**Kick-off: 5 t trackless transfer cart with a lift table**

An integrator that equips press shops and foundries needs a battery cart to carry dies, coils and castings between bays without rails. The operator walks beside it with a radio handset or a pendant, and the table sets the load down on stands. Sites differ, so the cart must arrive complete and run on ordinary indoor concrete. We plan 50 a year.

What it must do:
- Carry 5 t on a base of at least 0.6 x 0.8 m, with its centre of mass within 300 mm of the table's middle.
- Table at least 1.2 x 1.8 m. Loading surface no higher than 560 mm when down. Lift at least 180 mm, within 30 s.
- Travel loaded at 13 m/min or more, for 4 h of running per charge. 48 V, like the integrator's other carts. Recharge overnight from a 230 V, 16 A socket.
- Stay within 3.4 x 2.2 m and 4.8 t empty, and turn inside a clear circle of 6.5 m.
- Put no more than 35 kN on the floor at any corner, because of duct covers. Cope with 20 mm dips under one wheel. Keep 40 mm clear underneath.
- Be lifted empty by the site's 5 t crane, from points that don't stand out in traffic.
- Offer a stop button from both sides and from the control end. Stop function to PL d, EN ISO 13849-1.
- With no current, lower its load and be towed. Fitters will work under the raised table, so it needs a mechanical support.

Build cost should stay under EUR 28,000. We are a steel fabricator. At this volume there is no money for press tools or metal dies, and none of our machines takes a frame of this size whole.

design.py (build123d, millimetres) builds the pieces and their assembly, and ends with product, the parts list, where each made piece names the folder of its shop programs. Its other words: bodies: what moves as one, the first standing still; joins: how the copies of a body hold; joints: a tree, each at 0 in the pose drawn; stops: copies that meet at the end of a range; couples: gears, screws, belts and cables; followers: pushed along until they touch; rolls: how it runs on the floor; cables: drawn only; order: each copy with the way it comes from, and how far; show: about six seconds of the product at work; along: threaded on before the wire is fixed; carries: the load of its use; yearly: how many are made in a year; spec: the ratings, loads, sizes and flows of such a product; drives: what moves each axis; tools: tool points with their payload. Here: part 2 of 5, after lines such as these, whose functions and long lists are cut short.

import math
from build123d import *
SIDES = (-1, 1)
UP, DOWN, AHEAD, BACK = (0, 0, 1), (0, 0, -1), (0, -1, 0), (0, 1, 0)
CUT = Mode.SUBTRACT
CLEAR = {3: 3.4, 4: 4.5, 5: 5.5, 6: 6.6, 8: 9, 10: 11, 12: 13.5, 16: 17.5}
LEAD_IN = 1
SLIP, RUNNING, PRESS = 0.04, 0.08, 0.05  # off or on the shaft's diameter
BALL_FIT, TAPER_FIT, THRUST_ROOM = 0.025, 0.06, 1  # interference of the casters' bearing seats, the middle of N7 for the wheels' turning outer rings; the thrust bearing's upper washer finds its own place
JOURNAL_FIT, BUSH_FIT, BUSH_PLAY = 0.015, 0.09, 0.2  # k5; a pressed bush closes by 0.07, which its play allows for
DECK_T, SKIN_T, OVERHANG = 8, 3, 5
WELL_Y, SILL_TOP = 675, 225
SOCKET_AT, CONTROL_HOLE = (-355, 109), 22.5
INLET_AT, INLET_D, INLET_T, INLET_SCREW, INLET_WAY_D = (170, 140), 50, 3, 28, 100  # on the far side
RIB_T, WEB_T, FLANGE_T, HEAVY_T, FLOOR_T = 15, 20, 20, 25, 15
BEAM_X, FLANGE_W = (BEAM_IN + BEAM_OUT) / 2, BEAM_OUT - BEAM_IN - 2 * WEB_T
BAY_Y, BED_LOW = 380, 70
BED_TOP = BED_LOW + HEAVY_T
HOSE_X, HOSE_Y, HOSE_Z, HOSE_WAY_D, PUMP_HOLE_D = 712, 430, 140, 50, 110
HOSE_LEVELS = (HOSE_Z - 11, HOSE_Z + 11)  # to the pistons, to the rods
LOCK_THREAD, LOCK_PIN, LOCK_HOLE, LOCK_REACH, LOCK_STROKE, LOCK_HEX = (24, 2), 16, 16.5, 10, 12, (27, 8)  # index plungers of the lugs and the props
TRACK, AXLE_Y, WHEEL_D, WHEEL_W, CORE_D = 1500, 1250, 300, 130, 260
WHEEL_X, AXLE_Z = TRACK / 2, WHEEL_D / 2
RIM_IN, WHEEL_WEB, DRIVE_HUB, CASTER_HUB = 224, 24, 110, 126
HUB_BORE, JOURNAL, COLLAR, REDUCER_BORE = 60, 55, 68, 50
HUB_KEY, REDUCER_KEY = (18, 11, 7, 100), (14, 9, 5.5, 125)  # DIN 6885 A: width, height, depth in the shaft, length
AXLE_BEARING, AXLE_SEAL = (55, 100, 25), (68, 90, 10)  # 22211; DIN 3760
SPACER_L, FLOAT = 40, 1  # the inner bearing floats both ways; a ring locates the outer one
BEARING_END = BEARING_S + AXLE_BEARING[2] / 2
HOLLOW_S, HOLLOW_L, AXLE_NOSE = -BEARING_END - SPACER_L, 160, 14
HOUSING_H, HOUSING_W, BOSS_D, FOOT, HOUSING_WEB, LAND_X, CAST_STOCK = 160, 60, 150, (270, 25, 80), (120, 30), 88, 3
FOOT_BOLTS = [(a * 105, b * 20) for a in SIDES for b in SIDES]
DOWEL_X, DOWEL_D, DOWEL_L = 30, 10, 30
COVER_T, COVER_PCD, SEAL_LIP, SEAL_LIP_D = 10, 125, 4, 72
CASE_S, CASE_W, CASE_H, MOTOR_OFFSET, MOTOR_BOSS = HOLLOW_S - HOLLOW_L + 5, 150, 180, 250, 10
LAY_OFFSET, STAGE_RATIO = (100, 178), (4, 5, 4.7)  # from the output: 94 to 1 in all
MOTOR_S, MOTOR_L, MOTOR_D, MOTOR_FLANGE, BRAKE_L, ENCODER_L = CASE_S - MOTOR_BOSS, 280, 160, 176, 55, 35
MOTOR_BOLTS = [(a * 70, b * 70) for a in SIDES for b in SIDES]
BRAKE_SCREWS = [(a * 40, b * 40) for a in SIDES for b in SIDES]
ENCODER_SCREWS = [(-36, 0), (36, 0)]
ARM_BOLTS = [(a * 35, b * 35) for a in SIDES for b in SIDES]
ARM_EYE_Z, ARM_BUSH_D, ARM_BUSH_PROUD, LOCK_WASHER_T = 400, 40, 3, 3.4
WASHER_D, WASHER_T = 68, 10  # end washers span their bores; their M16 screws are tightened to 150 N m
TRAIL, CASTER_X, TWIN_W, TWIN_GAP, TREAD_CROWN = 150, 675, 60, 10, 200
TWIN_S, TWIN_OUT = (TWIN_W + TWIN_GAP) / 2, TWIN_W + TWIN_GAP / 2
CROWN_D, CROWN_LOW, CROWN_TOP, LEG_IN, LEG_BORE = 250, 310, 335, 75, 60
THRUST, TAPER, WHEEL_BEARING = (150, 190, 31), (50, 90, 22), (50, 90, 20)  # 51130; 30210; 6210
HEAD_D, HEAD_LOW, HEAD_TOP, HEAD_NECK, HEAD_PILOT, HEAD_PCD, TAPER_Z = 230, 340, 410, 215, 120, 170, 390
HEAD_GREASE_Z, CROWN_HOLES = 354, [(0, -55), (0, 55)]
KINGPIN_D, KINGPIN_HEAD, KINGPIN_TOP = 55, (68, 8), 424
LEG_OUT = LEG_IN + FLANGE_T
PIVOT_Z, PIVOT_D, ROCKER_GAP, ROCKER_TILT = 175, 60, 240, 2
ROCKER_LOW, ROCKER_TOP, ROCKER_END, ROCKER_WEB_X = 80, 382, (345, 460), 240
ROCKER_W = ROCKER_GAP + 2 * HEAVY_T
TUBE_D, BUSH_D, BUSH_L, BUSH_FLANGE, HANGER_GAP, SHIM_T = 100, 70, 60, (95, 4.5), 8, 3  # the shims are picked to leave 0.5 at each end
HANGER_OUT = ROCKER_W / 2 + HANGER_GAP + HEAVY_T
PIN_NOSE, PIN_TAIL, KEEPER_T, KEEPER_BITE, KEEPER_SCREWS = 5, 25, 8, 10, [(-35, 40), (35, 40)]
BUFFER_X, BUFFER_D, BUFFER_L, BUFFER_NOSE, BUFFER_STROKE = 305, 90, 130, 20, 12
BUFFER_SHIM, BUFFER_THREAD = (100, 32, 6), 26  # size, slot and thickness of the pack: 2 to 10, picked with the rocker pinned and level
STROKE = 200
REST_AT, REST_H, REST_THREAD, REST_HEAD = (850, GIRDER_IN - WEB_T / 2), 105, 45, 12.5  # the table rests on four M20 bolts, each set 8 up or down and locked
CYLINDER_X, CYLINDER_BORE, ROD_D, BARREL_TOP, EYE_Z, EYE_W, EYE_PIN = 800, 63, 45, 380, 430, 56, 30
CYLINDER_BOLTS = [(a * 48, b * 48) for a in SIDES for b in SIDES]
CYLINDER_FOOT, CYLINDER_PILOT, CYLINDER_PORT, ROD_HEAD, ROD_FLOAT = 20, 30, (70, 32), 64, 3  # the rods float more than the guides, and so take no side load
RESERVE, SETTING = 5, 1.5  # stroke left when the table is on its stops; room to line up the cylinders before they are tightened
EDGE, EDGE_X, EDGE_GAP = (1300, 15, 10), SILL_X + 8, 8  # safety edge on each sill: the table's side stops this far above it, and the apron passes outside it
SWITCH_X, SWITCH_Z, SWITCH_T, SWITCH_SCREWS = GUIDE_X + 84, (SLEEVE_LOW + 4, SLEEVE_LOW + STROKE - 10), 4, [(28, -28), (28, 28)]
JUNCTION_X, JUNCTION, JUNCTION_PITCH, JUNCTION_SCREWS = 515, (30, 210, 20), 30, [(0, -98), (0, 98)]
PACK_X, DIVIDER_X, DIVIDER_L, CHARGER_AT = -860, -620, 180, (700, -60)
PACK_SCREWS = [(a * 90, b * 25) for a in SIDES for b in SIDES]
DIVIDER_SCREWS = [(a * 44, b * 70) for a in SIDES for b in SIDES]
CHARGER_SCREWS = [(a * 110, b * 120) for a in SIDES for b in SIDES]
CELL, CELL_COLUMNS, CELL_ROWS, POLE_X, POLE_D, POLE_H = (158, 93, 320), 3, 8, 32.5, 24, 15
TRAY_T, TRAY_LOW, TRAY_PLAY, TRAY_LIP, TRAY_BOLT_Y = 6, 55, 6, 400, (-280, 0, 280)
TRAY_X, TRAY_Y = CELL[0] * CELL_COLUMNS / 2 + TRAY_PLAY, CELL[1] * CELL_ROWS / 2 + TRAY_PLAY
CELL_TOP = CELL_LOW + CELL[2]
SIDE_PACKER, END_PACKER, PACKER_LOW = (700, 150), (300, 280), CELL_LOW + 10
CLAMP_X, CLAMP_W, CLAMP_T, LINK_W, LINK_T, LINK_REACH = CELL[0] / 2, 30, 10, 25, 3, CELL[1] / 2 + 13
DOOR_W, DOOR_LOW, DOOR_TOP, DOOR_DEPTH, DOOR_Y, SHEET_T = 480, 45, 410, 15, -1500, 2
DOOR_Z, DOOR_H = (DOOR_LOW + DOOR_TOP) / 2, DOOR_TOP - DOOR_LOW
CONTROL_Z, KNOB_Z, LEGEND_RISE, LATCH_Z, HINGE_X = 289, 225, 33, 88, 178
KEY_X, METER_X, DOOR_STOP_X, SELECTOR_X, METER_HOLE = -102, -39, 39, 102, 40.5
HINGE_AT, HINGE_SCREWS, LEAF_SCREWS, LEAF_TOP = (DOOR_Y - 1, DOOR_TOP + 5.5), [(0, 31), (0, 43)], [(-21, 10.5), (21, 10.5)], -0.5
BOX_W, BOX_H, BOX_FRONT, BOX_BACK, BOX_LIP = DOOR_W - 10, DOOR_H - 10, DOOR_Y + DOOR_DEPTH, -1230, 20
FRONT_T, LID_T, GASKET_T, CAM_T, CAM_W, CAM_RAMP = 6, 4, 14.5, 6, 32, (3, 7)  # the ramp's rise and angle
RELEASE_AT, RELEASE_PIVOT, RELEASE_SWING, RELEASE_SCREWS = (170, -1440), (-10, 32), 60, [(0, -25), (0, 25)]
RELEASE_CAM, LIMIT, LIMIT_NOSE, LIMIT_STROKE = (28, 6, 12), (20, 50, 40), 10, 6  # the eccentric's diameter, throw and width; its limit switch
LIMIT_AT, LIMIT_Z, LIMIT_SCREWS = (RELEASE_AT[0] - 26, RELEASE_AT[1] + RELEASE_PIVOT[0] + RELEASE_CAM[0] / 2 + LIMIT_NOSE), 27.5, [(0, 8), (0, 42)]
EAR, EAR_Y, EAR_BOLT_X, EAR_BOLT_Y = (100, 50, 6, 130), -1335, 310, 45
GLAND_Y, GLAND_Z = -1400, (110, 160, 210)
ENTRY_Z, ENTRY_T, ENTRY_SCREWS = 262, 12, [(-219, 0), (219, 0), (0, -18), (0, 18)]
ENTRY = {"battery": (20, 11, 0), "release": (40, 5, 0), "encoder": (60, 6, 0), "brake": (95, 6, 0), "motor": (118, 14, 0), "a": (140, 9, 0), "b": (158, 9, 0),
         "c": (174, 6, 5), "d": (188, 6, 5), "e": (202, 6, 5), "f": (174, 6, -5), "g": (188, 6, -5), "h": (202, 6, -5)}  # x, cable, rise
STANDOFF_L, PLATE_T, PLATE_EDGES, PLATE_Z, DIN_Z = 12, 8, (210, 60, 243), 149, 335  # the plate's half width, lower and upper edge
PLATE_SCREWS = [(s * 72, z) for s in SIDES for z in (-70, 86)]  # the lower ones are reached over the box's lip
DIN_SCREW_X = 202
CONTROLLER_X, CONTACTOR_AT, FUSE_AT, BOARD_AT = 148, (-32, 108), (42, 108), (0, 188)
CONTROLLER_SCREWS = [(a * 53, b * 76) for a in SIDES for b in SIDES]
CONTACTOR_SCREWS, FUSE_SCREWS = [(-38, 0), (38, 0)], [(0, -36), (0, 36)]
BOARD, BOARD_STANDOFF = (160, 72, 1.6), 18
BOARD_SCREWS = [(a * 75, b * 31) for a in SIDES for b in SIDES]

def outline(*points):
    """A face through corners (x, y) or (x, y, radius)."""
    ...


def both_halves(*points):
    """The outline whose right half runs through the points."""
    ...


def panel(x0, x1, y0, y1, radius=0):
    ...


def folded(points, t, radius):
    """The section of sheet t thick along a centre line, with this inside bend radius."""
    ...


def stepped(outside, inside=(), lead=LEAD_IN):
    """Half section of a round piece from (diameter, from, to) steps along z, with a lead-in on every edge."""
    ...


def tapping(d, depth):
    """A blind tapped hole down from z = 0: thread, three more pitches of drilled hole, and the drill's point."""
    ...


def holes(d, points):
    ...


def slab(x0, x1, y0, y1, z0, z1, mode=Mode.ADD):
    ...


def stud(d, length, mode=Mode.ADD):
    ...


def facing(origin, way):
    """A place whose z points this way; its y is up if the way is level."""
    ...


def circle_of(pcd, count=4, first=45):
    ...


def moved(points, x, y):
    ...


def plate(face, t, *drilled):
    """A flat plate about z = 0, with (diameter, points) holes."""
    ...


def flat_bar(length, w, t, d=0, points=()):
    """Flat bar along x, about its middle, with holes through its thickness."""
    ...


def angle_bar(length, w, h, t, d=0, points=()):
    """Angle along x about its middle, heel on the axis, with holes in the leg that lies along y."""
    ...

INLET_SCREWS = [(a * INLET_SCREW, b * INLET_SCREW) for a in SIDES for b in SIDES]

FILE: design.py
def make_switch_bracket():
    t = SWITCH_T
    with BuildPart() as p:
        with BuildSketch(Plane.XZ):
            add(folded([(45, t / 2), (t / 2, t / 2), (t / 2, SWITCH_Z[1] - BED_TOP + 18)], t, t))
        extrude(amount=42, both=True)
        with Locations(*SWITCH_SCREWS):
            stud(CLEAR[8], t, CUT)
        with Locations(*[facing((0, 0, z - BED_TOP), (1, 0, 0)) for z in SWITCH_Z]):
            stud(12.5, t, CUT)
    return p.part


# ---------------------------------------------------------------- drive wheels

def wheel_section(width, hub, bore, stock=0):
    """Hub, web and rim, with 3 degrees of draft and root fillets; stock stands on what is turned."""
    half, web, rim = width / 2 + stock, WHEEL_WEB / 2, CORE_D / 2 + stock
    lean = lambda z: (width / 2 - z) * math.tan(math.radians(3))
    upper = [(bore / 2, half), (hub / 2 + lean(half), half), (hub / 2 + lean(web), web, 10), (RIM_IN / 2 - lean(web), web, 10), (RIM_IN / 2 - lean(half), half), (rim, half)]
    return Plane.XZ * outline(*upper, *[(p[0], -p[1], *p[2:]) for p in reversed(upper)])


def wheel_core(width, hub, bores):
    """Cast steel core, with its bores as (diameter, from, to)."""
    with BuildPart() as p:
        revolve(wheel_section(width, hub, min(b[0] for b in bores) - 2), Axis.Z)
        revolve(stepped([(CORE_D + 10, -width / 2, width / 2)], bores), Axis.Z, mode=Mode.INTERSECT)
    return p.part


def keyway_top(bore, key):
    return bore / 2 - key[2] + key[1] + 0.4


def make_drive_core():
    with BuildPart() as p:
        add(wheel_core(WHEEL_W, DRIVE_HUB, [(HUB_BORE, -WHEEL_W / 2, WHEEL_W / 2)]))
        slab(-HUB_KEY[0] / 2, HUB_KEY[0] / 2, 0, keyway_top(HUB_BORE, HUB_KEY), -WHEEL_W / 2, WHEEL_W / 2, CUT)
    return p.part


def make_tread():
    """Cast polyurethane of 93 Shore A, good for 4 t at this speed"""
    half = WHEEL_W / 2
    with BuildPart() as p:
        revolve(Plane.XZ * outline((CORE_D / 2, -half), (WHEEL_D / 2, -half, 5), (WHEEL_D / 2, half, 5), (CORE_D / 2, half)), Axis.Z)
    return p.part


def make_caster_tread():
    """The same polyurethane, crowned so that it swivels easily; a pair is good for 3.2 t"""
    half, core = TWIN_W / 2, CORE_D / 2
    edge = WHEEL_D / 2 - TREAD_CROWN + math.sqrt(TREAD_CROWN ** 2 - half ** 2)
    with BuildPart() as p:
        with BuildSketch(Plane.XZ) as s:
            with BuildLine():
                Polyline((edge, half), (core, half), (core, -half), (edge, -half))
                ThreePointArc((edge, -half), (WHEEL_D / 2, 0), (edge, half))
            make_face()
            fillet(s.vertices().group_by(Axis.X)[-1], 3)
        revolve(axis=Axis.Z)
    return p.part


AXLE_TAIL = HOLLOW_S - HOLLOW_L + 5
AXLE_KEYS = [(HUB_KEY, HUB_BORE, 0), (REDUCER_KEY, REDUCER_BORE, HOLLOW_S - HOLLOW_L / 2)]  # key, shaft, middle
AXLE_RELIEF = (JOURNAL - 3, BEARING_END - 2, BEARING_END + 2)
AXLE_SEATS = [(REDUCER_BORE - SLIP, AXLE_TAIL, HOLLOW_S + 1), (JOURNAL + JOURNAL_FIT, HOLLOW_S + 1, -WHEEL_W / 2 - SPACER_L),
              (HUB_BORE + PRESS, -WHEEL_W / 2, WHEEL_W / 2 - 1), (JOURNAL + JOURNAL_FIT, WHEEL_W / 2 - 1, BEARING_END)]


def make_drive_axle():
    """Reducer seat, inner journal, collar, hub seat, outer journal and the M55 x 2 nose."""
    steps = [*AXLE_SEATS[:2], (COLLAR, -WHEEL_W / 2 - SPACER_L, -WHEEL_W / 2), *AXLE_SEATS[2:], (JOURNAL, BEARING_END, BEARING_END + AXLE_NOSE)]
    with BuildPart() as p:
        revolve(stepped(steps), Axis.Z)
        revolve(stepped([(COLLAR, *AXLE_RELIEF[1:])], [AXLE_RELIEF], 0), Axis.Z, mode=CUT)
        for (w, h, deep, length), shaft, middle in AXLE_KEYS:
            with BuildSketch(Plane((0, shaft / 2 - deep, middle), x_dir=UP, z_dir=BACK)):
                SlotOverall(length, w)
            extrude(amount=h, mode=CUT)
        with Locations(facing((0, 0, AXLE_TAIL), DOWN)):
            add(tapping(16, 36), mode=CUT)
    return p.part


def ring(bore, outside, width, lead=LEAD_IN):
    with BuildPart() as p:
        revolve(stepped([(outside, 0, width)], [(bore, 0, width)], lead), Axis.Z)
    return p.part


def make_axle_spacer():
    return ring(JOURNAL + 0.1, COLLAR, SPACER_L)


def make_end_washer():
    return plate(Face(Wire.make_circle(WASHER_D / 2)), WASHER_T, (CLEAR[16], [(0, 0)]))


def housing_casting():
    """Boss, web and foot as they leave the sand, parted at z = 0."""
    length, t, width = FOOT
    with BuildPart() as p:
        with BuildSketch():
            add(panel(-length / 2, length / 2, HOUSING_H - t - CAST_STOCK, HOUSING_H + CAST_STOCK, 4))
        extrude(amount=width / 2, both=True, taper=1.5)
        with BuildSketch():
            add(both_halves((HOUSING_WEB[0] / 2, 0), (HOUSING_WEB[0] / 2, HOUSING_H - t - 14, 12), (LAND_X - 6, HOUSING_H - t), (LAND_X - 6, HOUSING_H - t + 5)))
        extrude(amount=HOUSING_WEB[1] / 2, both=True, taper=1.5)
        half, boss, eye = HOUSING_W / 2, BOSS_D / 2, SEAL_LIP_D / 2 - CAST_STOCK
        revolve(Plane.XZ * outline((0, -half), (boss - 1, -half, 3), (boss, 0), (boss - 1, half + CAST_STOCK), (0, half + CAST_STOCK)), Axis.Z)
        roots = [e for e in p.edges() if abs(abs(e.center().Z) - HOUSING_WEB[1] / 2) < 0.1 and abs(e.center().X) < 1]
        fillet(roots, 6)
        revolve(Plane.XZ * outline((0, -half), (eye, -half), (eye - 1, 0), (eye + 1, half + CAST_STOCK), (0, half + CAST_STOCK)), Axis.Z, mode=CUT)
    return p.part


SHOULDER = -AXLE_BEARING[2] / 2 - FLOAT
HOUSING_BORES = [(SEAL_LIP_D, -HOUSING_W / 2, SEAL_LIP - HOUSING_W / 2), (AXLE_SEAL[1], SEAL_LIP - HOUSING_W / 2, SHOULDER), (AXLE_BEARING[1], SHOULDER, HOUSING_W / 2)]
DOWEL_DEPTH = 16


def make_bearing_housing():
    length, t, width = FOOT
    with BuildPart() as p:
        add(housing_casting())
        slab(-length, length, HOUSING_H, HOUSING_H + t, -width, width, CUT)
        for x in (LAND_X, -length):
            slab(x, x + length - LAND_X, HOUSING_H - 2 * t, HOUSING_H - t, -width, width, CUT)
        with Locations((0, 0, HOUSING_W / 2)):
            stud(BOSS_D + 2, 2 * CAST_STOCK, CUT)
            CounterSinkHole(AXLE_BEARING[1] / 2, AXLE_BEARING[1] / 2 + LEAD_IN, 2 * LEAD_IN, 90)
            with Locations(*circle_of(COVER_PCD)):
                add(tapping(8, 18), mode=CUT)
        revolve(stepped(HOUSING_BORES, lead=0), Axis.Z, mode=CUT)
        with Locations(*[facing((x, HOUSING_H, z), AHEAD) for x, z in FOOT_BOLTS]):
            stud(CLEAR[16], t, CUT)
        with Locations(*[facing((s * DOWEL_X, HOUSING_H, 0), AHEAD) for s in SIDES]):
            stud(DOWEL_D, DOWEL_DEPTH, CUT)
        with Locations(facing((0, 0, 0), (1, 0, 0))):
            stud(6, BOSS_D, CUT)  # grease way to the bearing's groove
    return p.part


COVER_SPIGOT = (HOUSING_W - AXLE_BEARING[2]) / 2 - 0.1


def bearing_cover(inside):
    with BuildPart() as p:
        revolve(stepped([(AXLE_BEARING[1] - RUNNING, inside[0][1], 0), (BOSS_D - 4, 0, COVER_T)], inside), Axis.Z)
        with Locations(*circle_of(COVER_PCD)):
            stud(CLEAR[8], COVER_T, CUT)
    return p.part


def make_blind_cover():
    return bearing_cover([(AXLE_SEAL[1], -COVER_SPIGOT, 0), (0, 0, COVER_T)])


def make_seal_cover():
    return bearing_cover([(AXLE_SEAL[1], FLOAT - COVER_SPIGOT, COVER_T - SEAL_LIP), (SEAL_LIP_D, COVER_T - SEAL_LIP, COVER_T)])


def make_torque_arm():
    side = both_halves((55, AXLE_Z - 55, 10), (55, AXLE_Z + 55), (40, ARM_EYE_Z + 42, 36))
    with BuildPart() as p:
        add(plate(side, RIB_T, (CLEAR[12], moved(ARM_BOLTS, 0, AXLE_Z))))
        with Locations((0, ARM_EYE_Z, RIB_T / 2)):
            CounterSinkHole(ARM_BUSH_D / 2, ARM_BUSH_D / 2 + LEAD_IN, counter_sink_angle=90)
    return p.part


# ---------------------------------------------------------------- rocker and casters

def make_rocker_cheek():
    """Passes under the beams, and arches over the circle that each caster's wheels sweep."""
    low, high = ROCKER_END
    tip = CASTER_X + HEAD_D / 2 + 5
    side = both_halves((320, ROCKER_LOW, 60), (400, 240, 60), (480, 297, 100), (620, low, 40), (tip, low), (tip, high, 20), (490, high, 30), (402, ROCKER_TOP, 20))
    return plate(side, HEAVY_T, (TUBE_D + 0.2, [(0, PIVOT_Z)]))


def make_buffer_seat():
    return flat_bar(ROCKER_GAP, 2 * (BUFFER_X - ROCKER_WEB_X) - FLANGE_T, HEAVY_T, CLEAR[16], [(0, 0)])


def make_caster_pad():
    half = ROCKER_GAP / 2
    return plate(panel(-half - 60, half - 5, -half, half), HEAVY_T, (HEAD_PILOT + 0.5, [(0, 0)]), (CLEAR[16], circle_of(HEAD_PCD)))


def make_rocker_web():
    return flat_bar(ROCKER_GAP, 150, FLANGE_T)


def make_rocker_tube():
    half = ROCKER_W / 2
    with BuildPart() as p:
        revolve(stepped([(TUBE_D, -half, half)], [(BUSH_D, -half, BUSH_L - half), (BUSH_D - 4, BUSH_L - half, half - BUSH_L), (BUSH_D, half - BUSH_L, half)]), Axis.Z)
        with Locations(facing((0, 0, 0), (1, 0, 0))):
            stud(6, TUBE_D, CUT)  # grease nipple
    return p.part


def make_rocker_bush():
    with BuildPart() as p:
        revolve(stepped([(BUSH_D + BUSH_FIT, 1 - BUSH_L, 0), (BUSH_FLANGE[0], 0, BUSH_FLANGE[1])], [(PIVOT_D, 1 - BUSH_L, BUSH_FLANGE[1])]), Axis.Z)
    return p.part


KEEPER_SLOT = (HANGER_OUT, HANGER_OUT + KEEPER_T + 0.5)


def make_rocker_pin():
    with BuildPart() as p:
        revolve(stepped([(PIVOT_D - BUSH_PLAY, -HANGER_OUT - PIN_NOSE, HANGER_OUT + PIN_TAIL)]), Axis.Z)
        slab(-PIVOT_D, PIVOT_D, PIVOT_D / 2 - KEEPER_BITE, PIVOT_D, *KEEPER_SLOT, CUT)
    return p.part


def make_keeper_plate():
    """DIN 15058 axle holder."""
    low = PIVOT_D / 2 - KEEPER_BITE + 0.3
    return plate(panel(-55, 55, low, low + 40, 3), KEEPER_T, (CLEAR[10], KEEPER_SCREWS))


def make_caster_crown():
    """Top of the fork; its pilot takes the thrust bearing's shaft washer, and spent grease leaves by the two fixture holes."""
    t, head = CROWN_TOP - CROWN_LOW, KINGPIN_HEAD[1]
    with BuildPart() as p:
        revolve(stepped([(CROWN_D, 0, t), (THRUST[0] - SLIP, t, t + 10)], [(KINGPIN_HEAD[0] + 2, 0, head), (KINGPIN_D, head, t + 10)]), Axis.Z)
        with Locations(*CROWN_HOLES):
            stud(CLEAR[6], t + 10, CUT)
    return p.part


def make_caster_leg():
    side = outline((-75, CROWN_LOW), (-75, CROWN_LOW - 25, 20), (TRAIL - 25, AXLE_Z - 55, 45), (TRAIL + 55, AXLE_Z - 55, 50), (TRAIL + 55, AXLE_Z + 40, 60), (75, CROWN_LOW))
    with BuildPart() as p:
        add(plate(side, FLANGE_T))
        with Locations((TRAIL, AXLE_Z, FLANGE_T / 2)):
            CounterSinkHole(LEG_BORE / 2, LEG_BORE / 2 + LEAD_IN, counter_sink_angle=90)
    return p.part


NUT_Z = TAPER_Z + TAPER[2]
KINGPIN_RELIEF = (TAPER[0] - 2.4, NUT_Z - CROWN_LOW - 4, NUT_Z - CROWN_LOW - 1)
KINGPIN_SEATS = [(KINGPIN_D + PRESS, KINGPIN_HEAD[1], CROWN_TOP - CROWN_LOW + 10), (TAPER[0] + JOURNAL_FIT, CROWN_TOP - CROWN_LOW + 10, KINGPIN_RELIEF[1] + 1)]


def make_kingpin():
    """Pressed into the crown from below; M50 x 1.5 at the top."""
    head, t = KINGPIN_HEAD
    with BuildPart() as p:
        revolve(stepped([(head, 0, t), *KINGPIN_SEATS, (TAPER[0], KINGPIN_SEATS[1][2], KINGPIN_TOP - CROWN_LOW)]), Axis.Z)
        revolve(stepped([(head, *KINGPIN_RELIEF[1:])], [KINGPIN_RELIEF], 0), Axis.Z, mode=CUT)
    return p.part


def make_swivel_head():
    """Holds both swivel bearings; z = 0 is the face that is bolted to the rocker."""
    low, thrust, taper = HEAD_LOW - HEAD_TOP, CROWN_TOP + THRUST[2] - HEAD_TOP, TAPER_Z - HEAD_TOP
    with BuildPart() as p:
        revolve(stepped([(HEAD_NECK, low, low + 8), (HEAD_D, low + 8, 0), (HEAD_PILOT, 0, HEAVY_T)], [(THRUST[1] + THRUST_ROOM, low, thrust), (TAPER[1] - 10, thrust, taper), (TAPER[1] - TAPER_FIT, taper, HEAVY_T)]), Axis.Z)
        with Locations(*circle_of(HEAD_PCD)):
            add(tapping(16, 26), mode=CUT)
        with Locations(facing((0, 0, HEAD_GREASE_Z - HEAD_TOP), (1, 0, 0))):
            stud(6, HEAD_D, CUT)  # grease nipple
    return p.part


def make_caster_core():
    half, (bore, seat, width) = TWIN_W / 2, WHEEL_BEARING
    return wheel_core(TWIN_W, CASTER_HUB, [(seat - BALL_FIT, -half, width - half), (seat - 12, width - half, half - width), (seat - BALL_FIT, half - width, half)])


def make_caster_axle():
    """Its screw draws bearings and spacers against one leg; its thick end floats in the other, so the fork's width doesn't matter."""
    with BuildPart() as p:
        revolve(stepped([(WHEEL_BEARING[0] - SLIP, 3 - LEG_OUT, TWIN_OUT), (LEG_BORE - SLIP, TWIN_OUT, LEG_OUT + 4)]), Axis.Z)
        with Locations(facing((0, 0, 3 - LEG_OUT), DOWN)):
            add(tapping(16, 36), mode=CUT)
    return p.part


def make_inner_spacer():
    return ring(WHEEL_BEARING[0] + 0.5, LEG_BORE, TWIN_W - 2 * WHEEL_BEARING[2])


def make_middle_spacer():
    return ring(WHEEL_BEARING[0] + 0.5, LEG_BORE, TWIN_GAP)


def make_outer_spacer():
    """Bushes one leg's bore down to the axle; z = 0 bears on the leg's inner face."""
    low, high = 3 - FLANGE_T, LEG_IN - TWIN_OUT
    return round_part([(LEG_BORE - SLIP, low, 0), (LEG_BORE + 12, 0, high - 3), (LEG_BORE, high - 3, high)], [(WHEEL_BEARING[0], low, high)])


# ---------------------------------------------------------------- battery tray

def make_battery_tray():
    """Hangs on both beams by its side flanges; the tall ends take the clamp bars. Corners are left open to drain."""
    t, floor = TRAY_T, TRAY_LOW + TRAY_T / 2
    side, end = TRAY_X + t / 2, TRAY_Y + t / 2
    hang, lip = SILL_TOP + t / 2, CELL_TOP - t / 2
    with BuildPart() as p:
        with BuildSketch(Plane.XZ):
            half = [(side, floor), (side, hang), (BEAM_X + 25, hang)]
            add(folded([(-x, z) for x, z in reversed(half)] + half, t, t))
        extrude(amount=TRAY_Y - 3 * t, both=True)
        with BuildSketch(Plane.YZ):
            half = [(end, floor), (end, lip), (TRAY_LIP + 18, lip)]
            add(folded([(-y, z) for y, z in reversed(half)] + half, t, t))
        extrude(amount=CELL[0], both=True)
        with Locations(*[(s * BEAM_X, y, SILL_TOP) for s in SIDES for y in TRAY_BOLT_Y]):
            stud(CLEAR[12], t, CUT)
        with Locations(*[(s * CLAMP_X, e * TRAY_LIP, CELL_TOP - t) for s in SIDES for e in SIDES]):
            stud(6, t, CUT)
    return p.part


def packer(size):
    """Fills the play between cells and tray; its thickness is picked to suit the batch of cells."""
    return plate(panel(-size[0] / 2, size[0] / 2, PACKER_LOW, PACKER_LOW + size[1], 5), TRAY_PLAY)


def make_side_packer():
    return packer(SIDE_PACKER)


def make_end_packer():
    return packer(END_PACKER)


def make_clamp_bar():
    return flat_bar(2 * TRAY_LIP + 30, CLAMP_W, CLAMP_T, CLEAR[6], [(e * TRAY_LIP, 0) for e in SIDES])


def make_cell_link():
    half = CELL[1] / 2
    return plate(panel(-LINK_REACH, LINK_REACH, -LINK_W / 2, LINK_W / 2, 6), LINK_T, (CLEAR[8], [(-half, 0), (half, 0)]))


# ---------------------------------------------------------------- control box

BOX_DEPTH = BOX_BACK - BOX_FRONT - FRONT_T
BACK_STANDOFFS = moved(PLATE_SCREWS, 0, PLATE_Z) + [(s * DIN_SCREW_X, DIN_Z) for s in SIDES]
STANDOFF_HOLE = {3: 4.2, 6: 8.7}


def make_box_shell():
    """Back and both sides"""
    t = SHEET_T
    side, back, front = BOX_W / 2 - t / 2, BOX_BACK - t / 2, BOX_FRONT + FRONT_T
    with BuildPart() as p:
        with BuildSketch(Plane.XY.offset(DOOR_Z)):
            add(folded([(-side, front), (-side, back), (side, back), (side, front)], t, t))
        extrude(amount=BOX_H / 2 - LID_T, both=True)
        with BuildSketch(Plane.XZ.offset(-BOX_BACK)):
            with Locations((0, ENTRY_Z)):
                RectangleRounded(420, 22, 4)
            for d, points in ((CLEAR[4], moved(ENTRY_SCREWS, 0, ENTRY_Z)), (STANDOFF_HOLE[6], BACK_STANDOFFS)):
                with Locations(*points):
                    Circle(d / 2)
        extrude(amount=t, mode=CUT)
        with Locations(*[facing((s * BOX_W / 2, GLAND_Y, z), (-s, 0, 0)) for s in SIDES for z in GLAND_Z[s > 0:]]):
            stud(16.5, t, CUT)
    return p.part


def box_plate(*drilled):
    return plate(both_halves((BOX_W / 2, -BOX_DEPTH), (BOX_W / 2, 0, 2 * SHEET_T)), LID_T, *drilled)


def make_box_bottom():
    return box_plate((CLEAR[6], moved(RELEASE_SCREWS, RELEASE_AT[0], RELEASE_AT[1] - BOX_BACK)), (CLEAR[4], moved(LIMIT_SCREWS, LIMIT_AT[0], LIMIT_AT[1] - BOX_BACK)))


def make_box_top():
    return box_plate((4, [at for s in SIDES for at in moved(HINGE_SCREWS, s * HINGE_X, HINGE_AT[0] - BOX_BACK)]))


def make_box_front():
    """Stiff frame that the gasket and the cam bear on"""
    with BuildPart() as p:
        with BuildSketch():
            Rectangle(BOX_W, BOX_H)
            RectangleRounded(BOX_W - 2 * BOX_LIP, BOX_H - 2 * BOX_LIP, 3, mode=CUT)
        extrude(amount=FRONT_T / 2, both=True)
    return p.part


def make_box_ear():
    w, h, t, length = EAR
    return angle_bar(length, w, h, t, CLEAR[10], [(s * EAR_BOLT_Y, EAR_BOLT_X - BOX_W / 2) for s in SIDES])


DOOR_HOLES = [(KEY_X, CONTROL_Z), (DOOR_STOP_X, CONTROL_Z), (SELECTOR_X, CONTROL_Z), (METER_X, KNOB_Z), (DOOR_STOP_X, KNOB_Z), (0, LATCH_Z)]

def make_door():
    """A shallow pan with relieved corners; z = 0 is its face."""
    t = SHEET_T
    with BuildPart() as p:
        for plane, across, along in ((Plane.XZ, DOOR_W, DOOR_H), (Plane.YZ, DOOR_H, DOOR_W)):
            half = across / 2 - t / 2
            with BuildSketch(plane):
                add(folded([(-half, -DOOR_DEPTH), (-half, -t / 2), (half, -t / 2), (half, -DOOR_DEPTH)], t, t))
            extrude(amount=along / 2 - 2.5 * t, both=True)
        with BuildSketch():
            for d, points in ((CONTROL_HOLE, DOOR_HOLES), (METER_HOLE, [(METER_X, CONTROL_Z)])):
                with Locations(*moved(points, 0, -DOOR_Z)):
                    Circle(d / 2)
        extrude(amount=-t, mode=CUT)
        with Locations(*[facing((s * HINGE_X + x, DOOR_H / 2, DOOR_Y - HINGE_AT[0] - y), AHEAD) for s in SIDES for x, y in LEAF_SCREWS]):
            stud(CLEAR[4], t, CUT)
    return p.part


def make_door_gasket():
    """Hollow sponge profile with a vent; z = 0 is stuck to the door, which squeezes it by 1.5 mm with 80 N in all"""
    wide, wall, crown = 12, 3, 4
    with BuildPart() as p:
        for inset, depth, mode in ((0, GASKET_T, Mode.ADD), (wall, GASKET_T - wall - crown, CUT)):
            with BuildSketch(Plane.XY.offset(-inset)):
                RectangleRounded(BOX_W - 2 * (4 + inset), BOX_H - 2 * (4 + inset), 16 - inset)
                RectangleRounded(BOX_W - 2 * (4 + wide - inset), BOX_H - 2 * (4 + wide - inset), 4 + inset, mode=CUT)
            extrude(amount=-depth, mode=mode)
        with Locations(facing((0, 4 - BOX_H / 2, -GASKET_T / 2), BACK)):
            stud(3, wall, CUT)
    return p.part


def cam_blank():
    with BuildPart() as p:
        with BuildSketch():
            add(panel(-CAM_W / 2, CAM_W / 2, -30, 12, 8))
            RectangleRounded(8.4, 8.4, 0.5, mode=CUT)
        extrude(amount=CAM_T / 2, both=True)
    return p.part


def make_latch_cam():
    """Its ramp draws the door on to the gasket over half the latch's turn"""
    (rise, angle), half, top = CAM_RAMP, CAM_W / 2, CAM_T / 2
    with BuildPart() as p:
        add(cam_blank())
        with BuildSketch(Plane.XZ):
            add(outline((-half, -top), (half, -top), (half, top), (rise / math.tan(math.radians(angle)) - half, top), (-half, top - rise)))
        extrude(amount=2 * CAM_W, both=True, mode=Mode.INTERSECT)
    return p.part


def make_mounting_plate():
    """Aluminium, thick enough for M6 threads and to spread the controllers' heat"""
    half, low, top = PLATE_EDGES
    tapped = moved(CONTROLLER_SCREWS, -CONTROLLER_X, PLATE_Z) + moved(CONTROLLER_SCREWS, CONTROLLER_X, PLATE_Z) + moved(CONTACTOR_SCREWS, *CONTACTOR_AT) + moved(FUSE_SCREWS, *FUSE_AT)
    return plate(panel(-half, half, low, top, 3), PLATE_T,
                 (CLEAR[6], moved(PLATE_SCREWS, 0, PLATE_Z)), (6, tapped), (STANDOFF_HOLE[3], moved(BOARD_SCREWS, *BOARD_AT)))


def make_relay_board():
    with BuildPart() as p:
        with BuildSketch():
            Rectangle(*BOARD[:2])
            holes(3.2, BOARD_SCREWS)
        extrude(amount=BOARD[2])
    return p.part


# ---------------------------------------------------------------- standard parts

def hex_bolt(d, length):
    flats, head = {6: (10, 4), 8: (13, 5.3), 10: (16, 6.4), 12: (18, 7.5), 16: (24, 10), 20: (30, REST_HEAD)}[d]
    with BuildPart() as p:
        with BuildSketch():
            RegularPolygon(flats / 2, 6, major_radius=False)
        extrude(amount=head)
        with Locations((0, 0, -length)):
            stud(d, length)
    return p.part


def cap_screw(d, length):
    with BuildPart() as p:
        revolve(stepped([(d, -length, 0), ({4: 7, 6: 10, 8: 13, 10: 16}[d], 0, d)], lead=0), Axis.Z)
        with BuildSketch(Plane.XY.offset(d)):
            RegularPolygon(0.4 * d, 6, major_radius=False)
        extrude(amount=-0.55 * d, mode=CUT)
    return p.part


def button_screw(d, length):
    r, head = {3: 5.7, 4: 7.6, 6: 10.5}[d] / 2, 0.55 * d
    with BuildPart() as p:
        with BuildSketch(Plane.XZ):
            with BuildLine():
                Polyline((0.4 * r, head), (0, head), (0, -length), (d / 2, -length), (d / 2, 0), (r, 0), (r, 0.15 * head))
                RadiusArc((r, 0.15 * head), (0.4 * r, head), -1.1 * r)
            make_face()
        revolve(axis=Axis.Z)
        with BuildSketch(Plane.XY.offset(head)):
            RegularPolygon(0.32 * d, 6, major_radius=False)
        extrude(amount=-0.6 * head, mode=CUT)
    return p.part


def hex_nut(d, flats, height):
    with BuildPart() as p:
        with BuildSketch():
            RegularPolygon(flats / 2, 6, major_radius=False)
            Circle(d / 2, mode=CUT)
        extrude(amount=height)
    return p.part


def make_nylon_nut():
    with BuildPart() as p:
        add(hex_nut(4, 7, 3.2))
        revolve(stepped([(6.6, 3.2, 5)], [(4, 3.2, 5)], 0), Axis.Z)
    return p.part


def locknut(d, outside):
    with BuildPart() as p:
        add(ring(d, outside, 11, 0))
        with PolarLocations(outside / 2, 4):
            Box(6, 7, 22, mode=CUT)
    return p.part


def parallel_key(w, h, deep, length):
    with BuildPart() as p:
        with BuildSketch():
            SlotOverall(length, w, rotation=90)
        extrude(amount=h)
    return p.part


def round_part(outside, inside=(), lead=LEAD_IN):
    with BuildPart() as p:
        revolve(stepped(outside, inside, lead), Axis.Z)
    return p.part


def bearing_ring(size, outer):
    """One ring of a rolling bearing; the two meet on the pitch circle."""
    bore, outside, width = size
    middle = (bore + outside) / 2
    return ring(middle, outside, width) if outer else ring(bore, middle, width)


def make_thrust_shaft_washer():
    """Shaft washer with the ball cage on it."""
    return round_part([(THRUST[1] - 1, 0, 10), (THRUST[1] - 6, 10, THRUST[2] - 10)], [(THRUST[0], 0, 10), (THRUST[0] + 6, 10, THRUST[2] - 10)])


def make_v_ring():
    with BuildPart() as p:
        r, grip = HEAD_NECK / 2, 0.978 * HEAD_NECK / 2  # it is stretched on to its seat
        revolve(Plane.XZ * outline((grip, 13), (grip, 4), (r + 7, 0), (r + 7, 1), (r + 3, 4), (r + 6, 5), (r + 5, 13)), Axis.Z)
    return p.part


def make_grease_nipple():
    with BuildPart() as p:
        add(round_part([(6, -6, 1), (4, 1, 8), (6.5, 8, 11)], lead=0))
        with BuildSketch(Plane.XY.offset(1)):
            RegularPolygon(3.5, 6, major_radius=False)
        extrude(amount=3)
    return p.part


def make_lock_body():
    """Of an index plunger; z = 0 bears on the plate that it is screwed into."""
    flats, head = LOCK_HEX
    with BuildPart() as p:
        add(round_part([(LOCK_THREAD[0], 1 - HEAVY_T, 0)], [(LOCK_PIN, 1 - HEAVY_T, 0)], 0))
        add(hex_nut(10, flats, head))
    return p.part


def make_lock_pin():
    """Pin, stem and knob; the spring round the stem pushes it out."""
    head = LOCK_HEX[1]
    return round_part([(LOCK_PIN - RUNNING, -HEAVY_T - LOCK_REACH, -LOCK_STROKE), (10 - RUNNING, -LOCK_STROKE, head), (20, head, head + 12), (33, head + 12, head + 22)])


def grommet(hole, t):
    """Open grommet for a hole in plate t thick."""
    half = t / 2
    return round_part([(hole + 1.2, -half - 3, -half), (hole, -half, half), (hole + 10, half, half + 3)], [(hole - 10, -half - 3, half + 3)], 0)


def make_gland():
    with BuildPart() as p:
        add(round_part([(16, -8, 0), (15.2, 0, 5.5), (21.2, 5.5, 20), (17, 20, 25)], [(8, -8, 25)], 0))
        add(hex_nut(8, 19, 3.5))
    return p.part


def socket(d=12, length=12):
    """A keyed plug socket that stands on the current locations."""
    with BuildPart() as p:
        stud(d, length)
        slab(-1, 1, d / 2 - 1, d, length - 5, length, CUT)
    return p.part


# ---------------------------------------------------------------- bought drive units

CASE_ROOM = (20, 120)  # between the reducer's side walls
GEAR_PLANES = ((76, 116), (22, 46), (48, 72))
SHAFT_OFFSETS = (0, *LAY_OFFSET, MOTOR_OFFSET)
MOTOR_SHAFT, MOTOR_KEY, MOTOR_PILOT = (24, 50), (8, 3), (110, 4)


def gear_d(stage, wheel):
    """Pitch diameter of a stage's wheel or pinion, a shade under."""
    span, ratio = SHAFT_OFFSETS[stage + 1] - SHAFT_OFFSETS[stage], STAGE_RATIO[stage]
    return round(2 * span * (ratio if wheel else 1) / (ratio + 1) - 0.4, 1)


def make_reducer_case():
    half, (near, far) = CASE_H / 2, CASE_ROOM
    with BuildPart() as p:
        with BuildSketch():
            add(outline((-half, -half, 60), (MOTOR_OFFSET + 95, -half, 12), (MOTOR_OFFSET + 95, half, 12), (-half, half, 60)))
        extrude(amount=CASE_W)
        with BuildSketch():
            with Locations((MOTOR_OFFSET, 0)):
                RectangleRounded(MOTOR_FLANGE, MOTOR_FLANGE, 12)
        extrude(amount=-MOTOR_BOSS)
        with Locations((0, 0, -3)):
            stud(130, CASE_W + 6)
        with Locations(*[facing((60, s * half, CASE_W / 2), (0, s, 0)) for s in SIDES]):
            stud(22, 8)  # breather and drain plugs
        with BuildSketch(Plane.XY.offset(near)):
            add(panel(7 - half, MOTOR_OFFSET + 50, 7 - half, half - 7, 55))
        extrude(amount=far - near, mode=CUT)
        Hole(33.05)
        with Locations(*[(x, 0, near - 12) for x in LAY_OFFSET]):
            stud(24.1, far - near + 24, CUT)
        with Locations((MOTOR_OFFSET, 0, -MOTOR_BOSS)):
            stud(40.1, MOTOR_BOSS + near, CUT)
            stud(MOTOR_PILOT[0] + 0.1, MOTOR_PILOT[1] + 1, CUT)
            with Locations(*MOTOR_BOLTS):
                stud(10, 22, CUT)
        with Locations((MOTOR_OFFSET, 0, far)):
            stud(24.1, 12, CUT)
        with Locations(*[(x, y, CASE_W - 24) for x, y in moved(ARM_BOLTS, MOTOR_OFFSET, 0)]):
            stud(12, 24, CUT)
    return p.part


def make_reducer_output():
    (near, far), (a, b) = CASE_ROOM, GEAR_PLANES[0]
    end = HOLLOW_L - 5
    with BuildPart() as p:
        add(round_part([(66, -5, near + 0.2), (76, near + 0.2, near + 1.8), (66, near + 1.8, a), (gear_d(0, True), a, b), (76, b, far - 0.2), (66, far - 0.2, end)], [(REDUCER_BORE, -5, end)]))
        slab(-REDUCER_KEY[0] / 2, REDUCER_KEY[0] / 2, 0, keyway_top(REDUCER_BORE, REDUCER_KEY), -5, end, CUT)
    return p.part


def layshaft(stage):
    """The pinion of one stage and the wheel of the next."""
    near, far = CASE_ROOM
    with BuildPart() as p:
        add(round_part([(24, near - 11.8, far + 11.8)]))
        for d, (a, b) in ((gear_d(stage, False), GEAR_PLANES[stage]), (gear_d(stage + 1, True), GEAR_PLANES[stage + 1])):
            with Locations((0, 0, a)):
                stud(d, b - a)
    return p.part


def make_reducer_input():
    (d, length), (w, proud), (a, b) = MOTOR_SHAFT, MOTOR_KEY, GEAR_PLANES[2]
    mouth, floor = -4, length - MOTOR_BOSS + 2
    with BuildPart() as p:
        add(round_part([(40, mouth, CASE_ROOM[0] + 0.2), (46, CASE_ROOM[0] + 0.2, a - 2), (gear_d(2, False), a - 2, b), (24, b, CASE_ROOM[1] + 11.8)], [(d, mouth, floor), (0, floor, CASE_ROOM[1] + 11.8)]))
        slab(-w / 2, w / 2, 0, d / 2 + proud + 0.3, mouth, floor, CUT)
    return p.part


MOTOR_GLAND = (-235, ENTRY_Z - AXLE_Z)  # along the motor, above its axis


def make_motor_stator():
    with BuildPart() as p:
        with BuildSketch():
            RectangleRounded(MOTOR_FLANGE, MOTOR_FLANGE, 12)
            holes(CLEAR[10], MOTOR_BOLTS)
        extrude(amount=-14)
        add(round_part([(MOTOR_D - 10, -MOTOR_L, -255), (MOTOR_D + 4, -255, -215), (MOTOR_D, -215, -14), (MOTOR_PILOT[0], -14, MOTOR_PILOT[1])]))
        slab(-40, 40, 60, MOTOR_GLAND[1] + 22, -215, -145)  # terminal box
        with Locations((0, MOTOR_GLAND[1], MOTOR_GLAND[0])):
            stud(28, 20)
        revolve(stepped([(30.1, -MOTOR_L, -255), (132, -255, -30), (30.1, -30, MOTOR_PILOT[1])], lead=0), Axis.Z, mode=CUT)
        with Locations(*[(x, y, -MOTOR_L) for x, y in BRAKE_SCREWS]):
            stud(6, 14, CUT)
    return p.part


def make_motor_rotor():
    """Shaft with its keys, armature and commutator."""
    brake_end, (w, proud) = -MOTOR_L - BRAKE_L + 20, MOTOR_KEY
    with BuildPart() as p:
        add(round_part([(12, -MOTOR_L - BRAKE_L - ENCODER_L + 6, brake_end), (20, brake_end, -MOTOR_L), (30, -MOTOR_L, -254.8), (45, -254.8, -245), (80, -245, -200), (128, -200, -50),
                        (45, -50, -30.2), (30, -30.2, 5), (MOTOR_SHAFT[0], 5, MOTOR_SHAFT[1])]))
        slab(-w / 2, w / 2, 0, MOTOR_SHAFT[0] / 2 + proud, 10, MOTOR_SHAFT[1] - 4)
        slab(-3, 3, 0, 12.5, -MOTOR_L - 22, -MOTOR_L - 3)
    return p.part


BRAKE_SOCKET = WHEEL_X + MOTOR_S - MOTOR_L - ENTRY["brake"][0]
ENCODER_SOCKET = WHEEL_X + MOTOR_S - MOTOR_L - BRAKE_L - ENTRY["encoder"][0]
BAIL_AT = (30, 74, -26)  # where the release cable pulls


def make_brake_body():
    """Magnet, springs and armature plate, with the hand release bail and the abutment of its cable."""
    with BuildPart() as p:
        add(round_part([(130, -BRAKE_L, 0)], [(28, -BRAKE_L, -24), (42, -24, -16.3), (100, -16.3, -7.7), (42, -7.7, 0)]))
        with Locations(*[(x, y, -BRAKE_L) for x, y in BRAKE_SCREWS]):
            stud(CLEAR[6], BRAKE_L, CUT)
        with Locations(*[(x, y, -BRAKE_L) for x, y in ENCODER_SCREWS]):
            stud(4, 10, CUT)
        with BuildSketch(Plane.XY.offset(BAIL_AT[2])):
            add(folded([(-66, -6), (-66, BAIL_AT[1]), (66, BAIL_AT[1]), (66, -6)], 4, 30))
        extrude(amount=10)
        with BuildSketch(Plane.XY.offset(-BRAKE_L)):
            add(panel(-38, 38, 50, BAIL_AT[1] + 8, 3))
            holes(6, [(s * BAIL_AT[0], BAIL_AT[1]) for s in SIDES])
        extrude(amount=4)
        with Locations(facing((0, 62, -BRAKE_SOCKET), BACK)):
            add(socket(12, 15))
    return p.part


def make_brake_disc():
    with BuildPart() as p:
        add(round_part([(38, -23, -16), (96, -16, -8), (38, -8, -2)], [(20, -23, -2)]))
        slab(-3, 3, 0, 12.8, -23, -2, CUT)
    return p.part


def make_encoder_body():
    with BuildPart() as p:
        with BuildSketch():
            SlotOverall(86, 20)
            holes(CLEAR[4], ENCODER_SCREWS)
        extrude(amount=-2)
        add(round_part([(58, -ENCODER_L, 0)]))
        revolve(stepped([(20.1, 4 - ENCODER_L, -22), (44, -22, -16), (20.1, -16, 0)], lead=0), Axis.Z, mode=CUT)
        with Locations(facing((0, 27, -ENCODER_SOCKET), BACK)):
            add(socket(12, 15))
    return p.part


def make_encoder_hub():
    return round_part([(20, 4.2 - ENCODER_L, -21), (42, -21, -17), (20, -17, -0.5)], [(12, 4.2 - ENCODER_L, -0.5)], 0.5)


def make_release_base():
    """Stands on z = 0; its notch stops the lever at both ends."""
    with BuildPart() as p:
        slab(-14, 14, -36, 36, 0, RELEASE_PIVOT[1] + 18)
        with BuildSketch(Plane.YZ), Locations(RELEASE_PIVOT):
            Circle(12.2)
            for turn in (0, RELEASE_SWING / 3, 2 * RELEASE_SWING / 3, RELEASE_SWING):
                Rectangle(16, 60, turn, align=(Align.CENTER, Align.MIN))
        extrude(amount=5.2, both=True, mode=CUT)
        with Locations(facing((0, *RELEASE_PIVOT), (1, 0, 0))):
            Cylinder(4.05, 28, mode=CUT)
        with Locations(*RELEASE_SCREWS):
            stud(6, 12, CUT)
    return p.part


def make_release_lever():
    with BuildPart() as p:
        with BuildSketch(Plane.YZ), Locations(RELEASE_PIVOT):
            Circle(12)
            Rectangle(16, 70, align=(Align.CENTER, Align.MIN))
        extrude(amount=5, both=True)
        with Locations(facing((0, *RELEASE_PIVOT), (1, 0, 0))):
            Cylinder(4, 28)
        with Locations((0, *RELEASE_PIVOT)):
            add(round_part([(24, 60, 150)], lead=4))
        (d, throw, width), out = RELEASE_CAM, LIMIT_AT[0] - RELEASE_AT[0]
        with Locations(facing((out, *RELEASE_PIVOT), (1, 0, 0))):
            stud(8, -out)
            with Locations((0, -throw)):
                Cylinder(d / 2, width)  # the eccentric forces the switch open in the first 15 degrees
    return p.part


def make_release_switch():
    """Stands on z = 0, with its plunger toward -y."""
    w, length, h = LIMIT
    with BuildPart() as p:
        slab(-w / 2, w / 2, 0, length, 0, h)
        with Locations(facing((0, 0, LIMIT_Z), BACK)):
            add(round_part([(8, 0, 10), (12, 10, 14 + LIMIT_STROKE)], lead=0), mode=CUT)
        with Locations(facing((0, length, h / 2), BACK)):
            add(socket())
        with Locations(*LIMIT_SCREWS):
            stud(4, 10, CUT)
    return p.part


def make_release_plunger():
    return round_part([(8 - RUNNING, -LIMIT_NOSE, 10), (12 - RUNNING, 10, 14)], lead=0.5)


def make_buffer_case():
    """Holds a stack of disc springs, preloaded against the plunger's collar."""
    collar = BUFFER_L - 20
    with BuildPart() as p:
        revolve(stepped([(BUFFER_D, 0, BUFFER_L)], [(0, 0, collar - 10 - BUFFER_STROKE), (50, collar - 10 - BUFFER_STROKE, collar), (30, collar, BUFFER_L)], 0), Axis.Z)
        stud(16, BUFFER_THREAD, CUT)
    return p.part


def make_buffer_shim():
    """Its slot passes the buffer's bolt, so leaves are added with the buffer in place."""
    size, slot, t = BUFFER_SHIM
    with BuildSketch() as s:
        RectangleRounded(size, size, 5)
        add(panel(-size, slot / 2, -slot / 2, slot / 2, slot / 2), mode=CUT)
    return plate(s.sketch, t)


def make_buffer_plunger():
    collar, top = BUFFER_L - 20, BUFFER_L + BUFFER_NOSE
    return round_part([(50 - RUNNING, collar - 10, collar), (30 - RUNNING, collar, top)], lead=3)


def make_arm_bush():
    end = RIB_T + ARM_BUSH_PROUD
    return round_part([(26, -ARM_BUSH_PROUD, 0), (ARM_BUSH_D + BUSH_FIT, 0, RIB_T), (26, RIB_T, end)], [(16.5, -ARM_BUSH_PROUD, end)])


# ---------------------------------------------------------------- bought hydraulics and battery

PISTON_H = 30


def make_cylinder_barrel():
    """Stands on z = 0, with its over-centre valve toward -x; of the ports on both sides of that, one pair is plugged."""
    top, gland = BARREL_TOP - BED_TOP, CYLINDER_FOOT + RESERVE + PISTON_H + STROKE
    with BuildPart() as p:
        with BuildSketch():
            RectangleRounded(124, 124, 12)
            holes(CLEAR[12], CYLINDER_BOLTS)
        extrude(amount=CYLINDER_FOOT)
        add(round_part([(CYLINDER_PILOT - SETTING, -8, 0), (76, 0, gland), (84, gland, top)]))
        x, y = CYLINDER_PORT
        slab(-x - 22, -30, 10 - y, y - 10, CYLINDER_FOOT, 85)
        with Locations(*[facing((-x, -y, z - BED_TOP), BACK) for z in HOSE_LEVELS]):
            stud(20, 2 * y)
        with Locations((-52, 0, 85)):
            stud(10, gland - 85)  # pipe to the rod's side
        slab(-60, -30, -9, 9, gland - 10, gland + 10)
        revolve(stepped([(CYLINDER_BORE, CYLINDER_FOOT, gland), (ROD_D, gland, top)], lead=0), Axis.Z, mode=CUT)
    return p.part


def make_cylinder_rod():
    """Its round, chamfered head enters the table's fork however the rod is turned."""
    eye, piston = EYE_Z - BED_TOP, CYLINDER_FOOT + RESERVE + PISTON_H
    with BuildPart() as p:
        add(round_part([(CYLINDER_BORE - RUNNING, CYLINDER_FOOT + RESERVE, piston), (ROD_D - RUNNING, piston, eye)]))
        add(round_part([(EYE_W, eye - ROD_HEAD / 2, eye + ROD_HEAD / 2)], lead=5))
        with BuildSketch(Plane.YZ), Locations((0, eye)):
            SlotOverall(EYE_PIN + 2 * ROD_FLOAT, EYE_PIN + 1)
        extrude(amount=EYE_W, both=True, mode=CUT)
    return p.part


PACK_AXIS, PACK_PORT_X, PACK_PORT_Y, TANK_PORT = 100, 75, 22, (95, 70)
PACK_PORTS = [(PACK_PORT_X, -PACK_PORT_Y), (PACK_PORT_X, PACK_PORT_Y), TANK_PORT]  # to the pistons, to the rods, from the divider's reliefs
LEVELLING_AT, VALVE_TOP = (38, 26), PACK_AXIS + 110
HAND_PUMP_Z, LOWERING_Z, LOWERING_STROKE = HOSE_Z - BED_LOW - 22, HOSE_Z - BED_LOW + 24, 6
LOWERING_VALVE = facing((-60, 0, LOWERING_Z), (-1, 0, 0))


def make_power_pack():
    """Foot, valve block, tank toward +y, motor with its start relay toward -y, hand pump and manual lowering valve toward the sill."""
    with BuildPart() as p:
        with BuildSketch():
            RectangleRounded(204, 90, 6)
            holes(CLEAR[8], PACK_SCREWS)
        extrude(amount=6)
        slab(-60, 60, -45, 45, 6, PACK_AXIS + 60)
        with Locations(facing((0, 45, PACK_AXIS), BACK)):
            add(round_part([(120, 0, 15), (170, 15, 300)], lead=4))
        with Locations(facing((0, -45, PACK_AXIS), AHEAD)):
            add(round_part([(125, 0, 20), (114, 20, 200), (90, 200, 215)], lead=3))
        with Locations((0, 270, PACK_AXIS + 80)):
            stud(40, 30)  # filler and breather
        with Locations((0, 0, PACK_AXIS + 60)):
            stud(36, 50)  # reversing valve
        with Locations((*LEVELLING_AT, VALVE_TOP - 50)):
            stud(30, 50)  # levelling valve
        with Locations(*[facing((x, y, HOSE_Z - BED_LOW), (-1, 0, 0)) for x, y in PACK_PORTS]):
            stud(22, 25)
        with Locations(LOWERING_VALVE):
            add(round_part([(30, 0, 26)], [(0, 0, 14 - LOWERING_STROKE), (16, 14 - LOWERING_STROKE, 20), (10, 20, 26)], 0))
        with Locations(facing((-60, 0, HAND_PUMP_Z), (-1, 0, 0))):
            add(round_part([(26, 0, 46)], [(0, 0, 20), (16, 20, 46)]))  # socket for the pump's lever
        slab(-28, 28, -190, -130, PACK_AXIS + 50, PACK_AXIS + 100)
        with Locations(*[facing((s * 14, -190, PACK_AXIS + 82), AHEAD) for s in SIDES]):
            stud(10, 14)
    return p.part


def make_lowering_knob():
    """Held in against its spring, it turns the hand pump to the rod sides."""
    return round_part([(16 - RUNNING, 14, 20), (10 - RUNNING, 20, 34), (28, 34, 44)])


DIVIDER_PORT, DIVIDER_H, PORT_L = 13, 105, 15


def make_flow_divider():
    with BuildPart() as p:
        with BuildSketch():
            RectangleRounded(108, DIVIDER_L - 16, 6)
            holes(CLEAR[8], DIVIDER_SCREWS)
        extrude(amount=6)
        with BuildSketch(Plane.XZ):
            add(panel(-32, 32, 3, DIVIDER_H, 12))
        extrude(amount=DIVIDER_L / 2, both=True)
        outlets = [facing((s * DIVIDER_PORT, e * DIVIDER_L / 2, z - BED_LOW), (0, e, 0)) for s in SIDES for e in SIDES for z in HOSE_LEVELS]
        with Locations(*outlets, *[(0, y, DIVIDER_H) for x, y in PACK_PORTS]):
            stud(20, PORT_L)
    return p.part


def make_proximity_switch():
    return round_part([(12, -36, 22), (10, 22, 30)], lead=0.5)


def make_junction_box():
    w, length, h = JUNCTION
    with BuildPart() as p:
        with BuildSketch():
            RectangleRounded(w, length, 6)
            holes(CLEAR[4], JUNCTION_SCREWS)
        extrude(amount=6)
        slab(-w / 2, w / 2, -3 * JUNCTION_PITCH, 3 * JUNCTION_PITCH, 0, h)
        with Locations((0, 0, h)), GridLocations(0, JUNCTION_PITCH, 1, 6):
            add(socket())
    return p.part


def make_safety_edge():
    length, w, h = EDGE
    with BuildPart() as p:
        with BuildSketch(Plane.XZ):
            add(both_halves((w / 2, 0), (w / 2, h, 3)))
        extrude(amount=length / 2, both=True)
    return p.part


CHARGER_L, CHARGER_PLUGS = 300, {"minus": -45, "plus": 0, "interlock": 45}


def make_charger():
    with BuildPart() as p:
        with BuildSketch():
            RectangleRounded(244, CHARGER_L - 20, 6)
            holes(CLEAR[8], CHARGER_SCREWS)
        extrude(amount=6)
        slab(-95, 95, -CHARGER_L / 2, CHARGER_L / 2, 0, 120)
        with Locations((0, 0, 120)), GridLocations(20, 0, 9, 1):
            Box(12, CHARGER_L, 50, mode=CUT)  # cooling fins
        high = INLET_AT[1] - BED_LOW
        with Locations(facing((0, CHARGER_L / 2, high), BACK), *[facing((x, -CHARGER_L / 2, high), AHEAD) for x in CHARGER_PLUGS.values()]):
            add(socket(24, 18))
    return p.part


def make_mains_inlet():
    with BuildPart() as p:
        with BuildSketch():
            RectangleRounded(70, 70, 6)
            holes(CLEAR[4], INLET_SCREWS)
        extrude(amount=INLET_T)
        add(round_part([(INLET_D, -50, 0), (INLET_D + 4, 0, OVERHANG)]))
    return p.part


def make_cell():
    w, d, h = CELL
    with BuildPart() as p:
        slab(-w / 2, w / 2, -d / 2, d / 2, 0, h)
        with Locations((0, 0, h)):
            stud(20, 6)  # valve
        with Locations(*[(s * POLE_X, 0, h) for s in SIDES]):
            stud(POLE_D, POLE_H)
            stud(8, POLE_H, CUT)
    return p.part


def pole_cover(x0, x1, width, open_end=False):
    """A hood over pole bolts, about the middle of the link or lug."""
    wall, low, high = 1.5, -5.5, 7.5
    with BuildPart() as p:
        with BuildSketch(Plane.XY.offset(low)):
            add(panel(x0 - wall, x1 + wall * (not open_end), -width / 2 - wall, width / 2 + wall, 1))
        extrude(amount=high + wall - low)
        slab(x0, x1, -width / 2, width / 2, low, high, CUT)
    return p.part


LUG_REACH = 40


def cable_lug(barrel=11):
    with BuildPart() as p:
        add(plate(panel(-10, 20, -10, 10, 4), LINK_T, (CLEAR[8], [(0, 0)])))
        with Locations(facing((16, 0, 4), (1, 0, 0))):
            stud(barrel, LUG_REACH - 16)
    return p.part
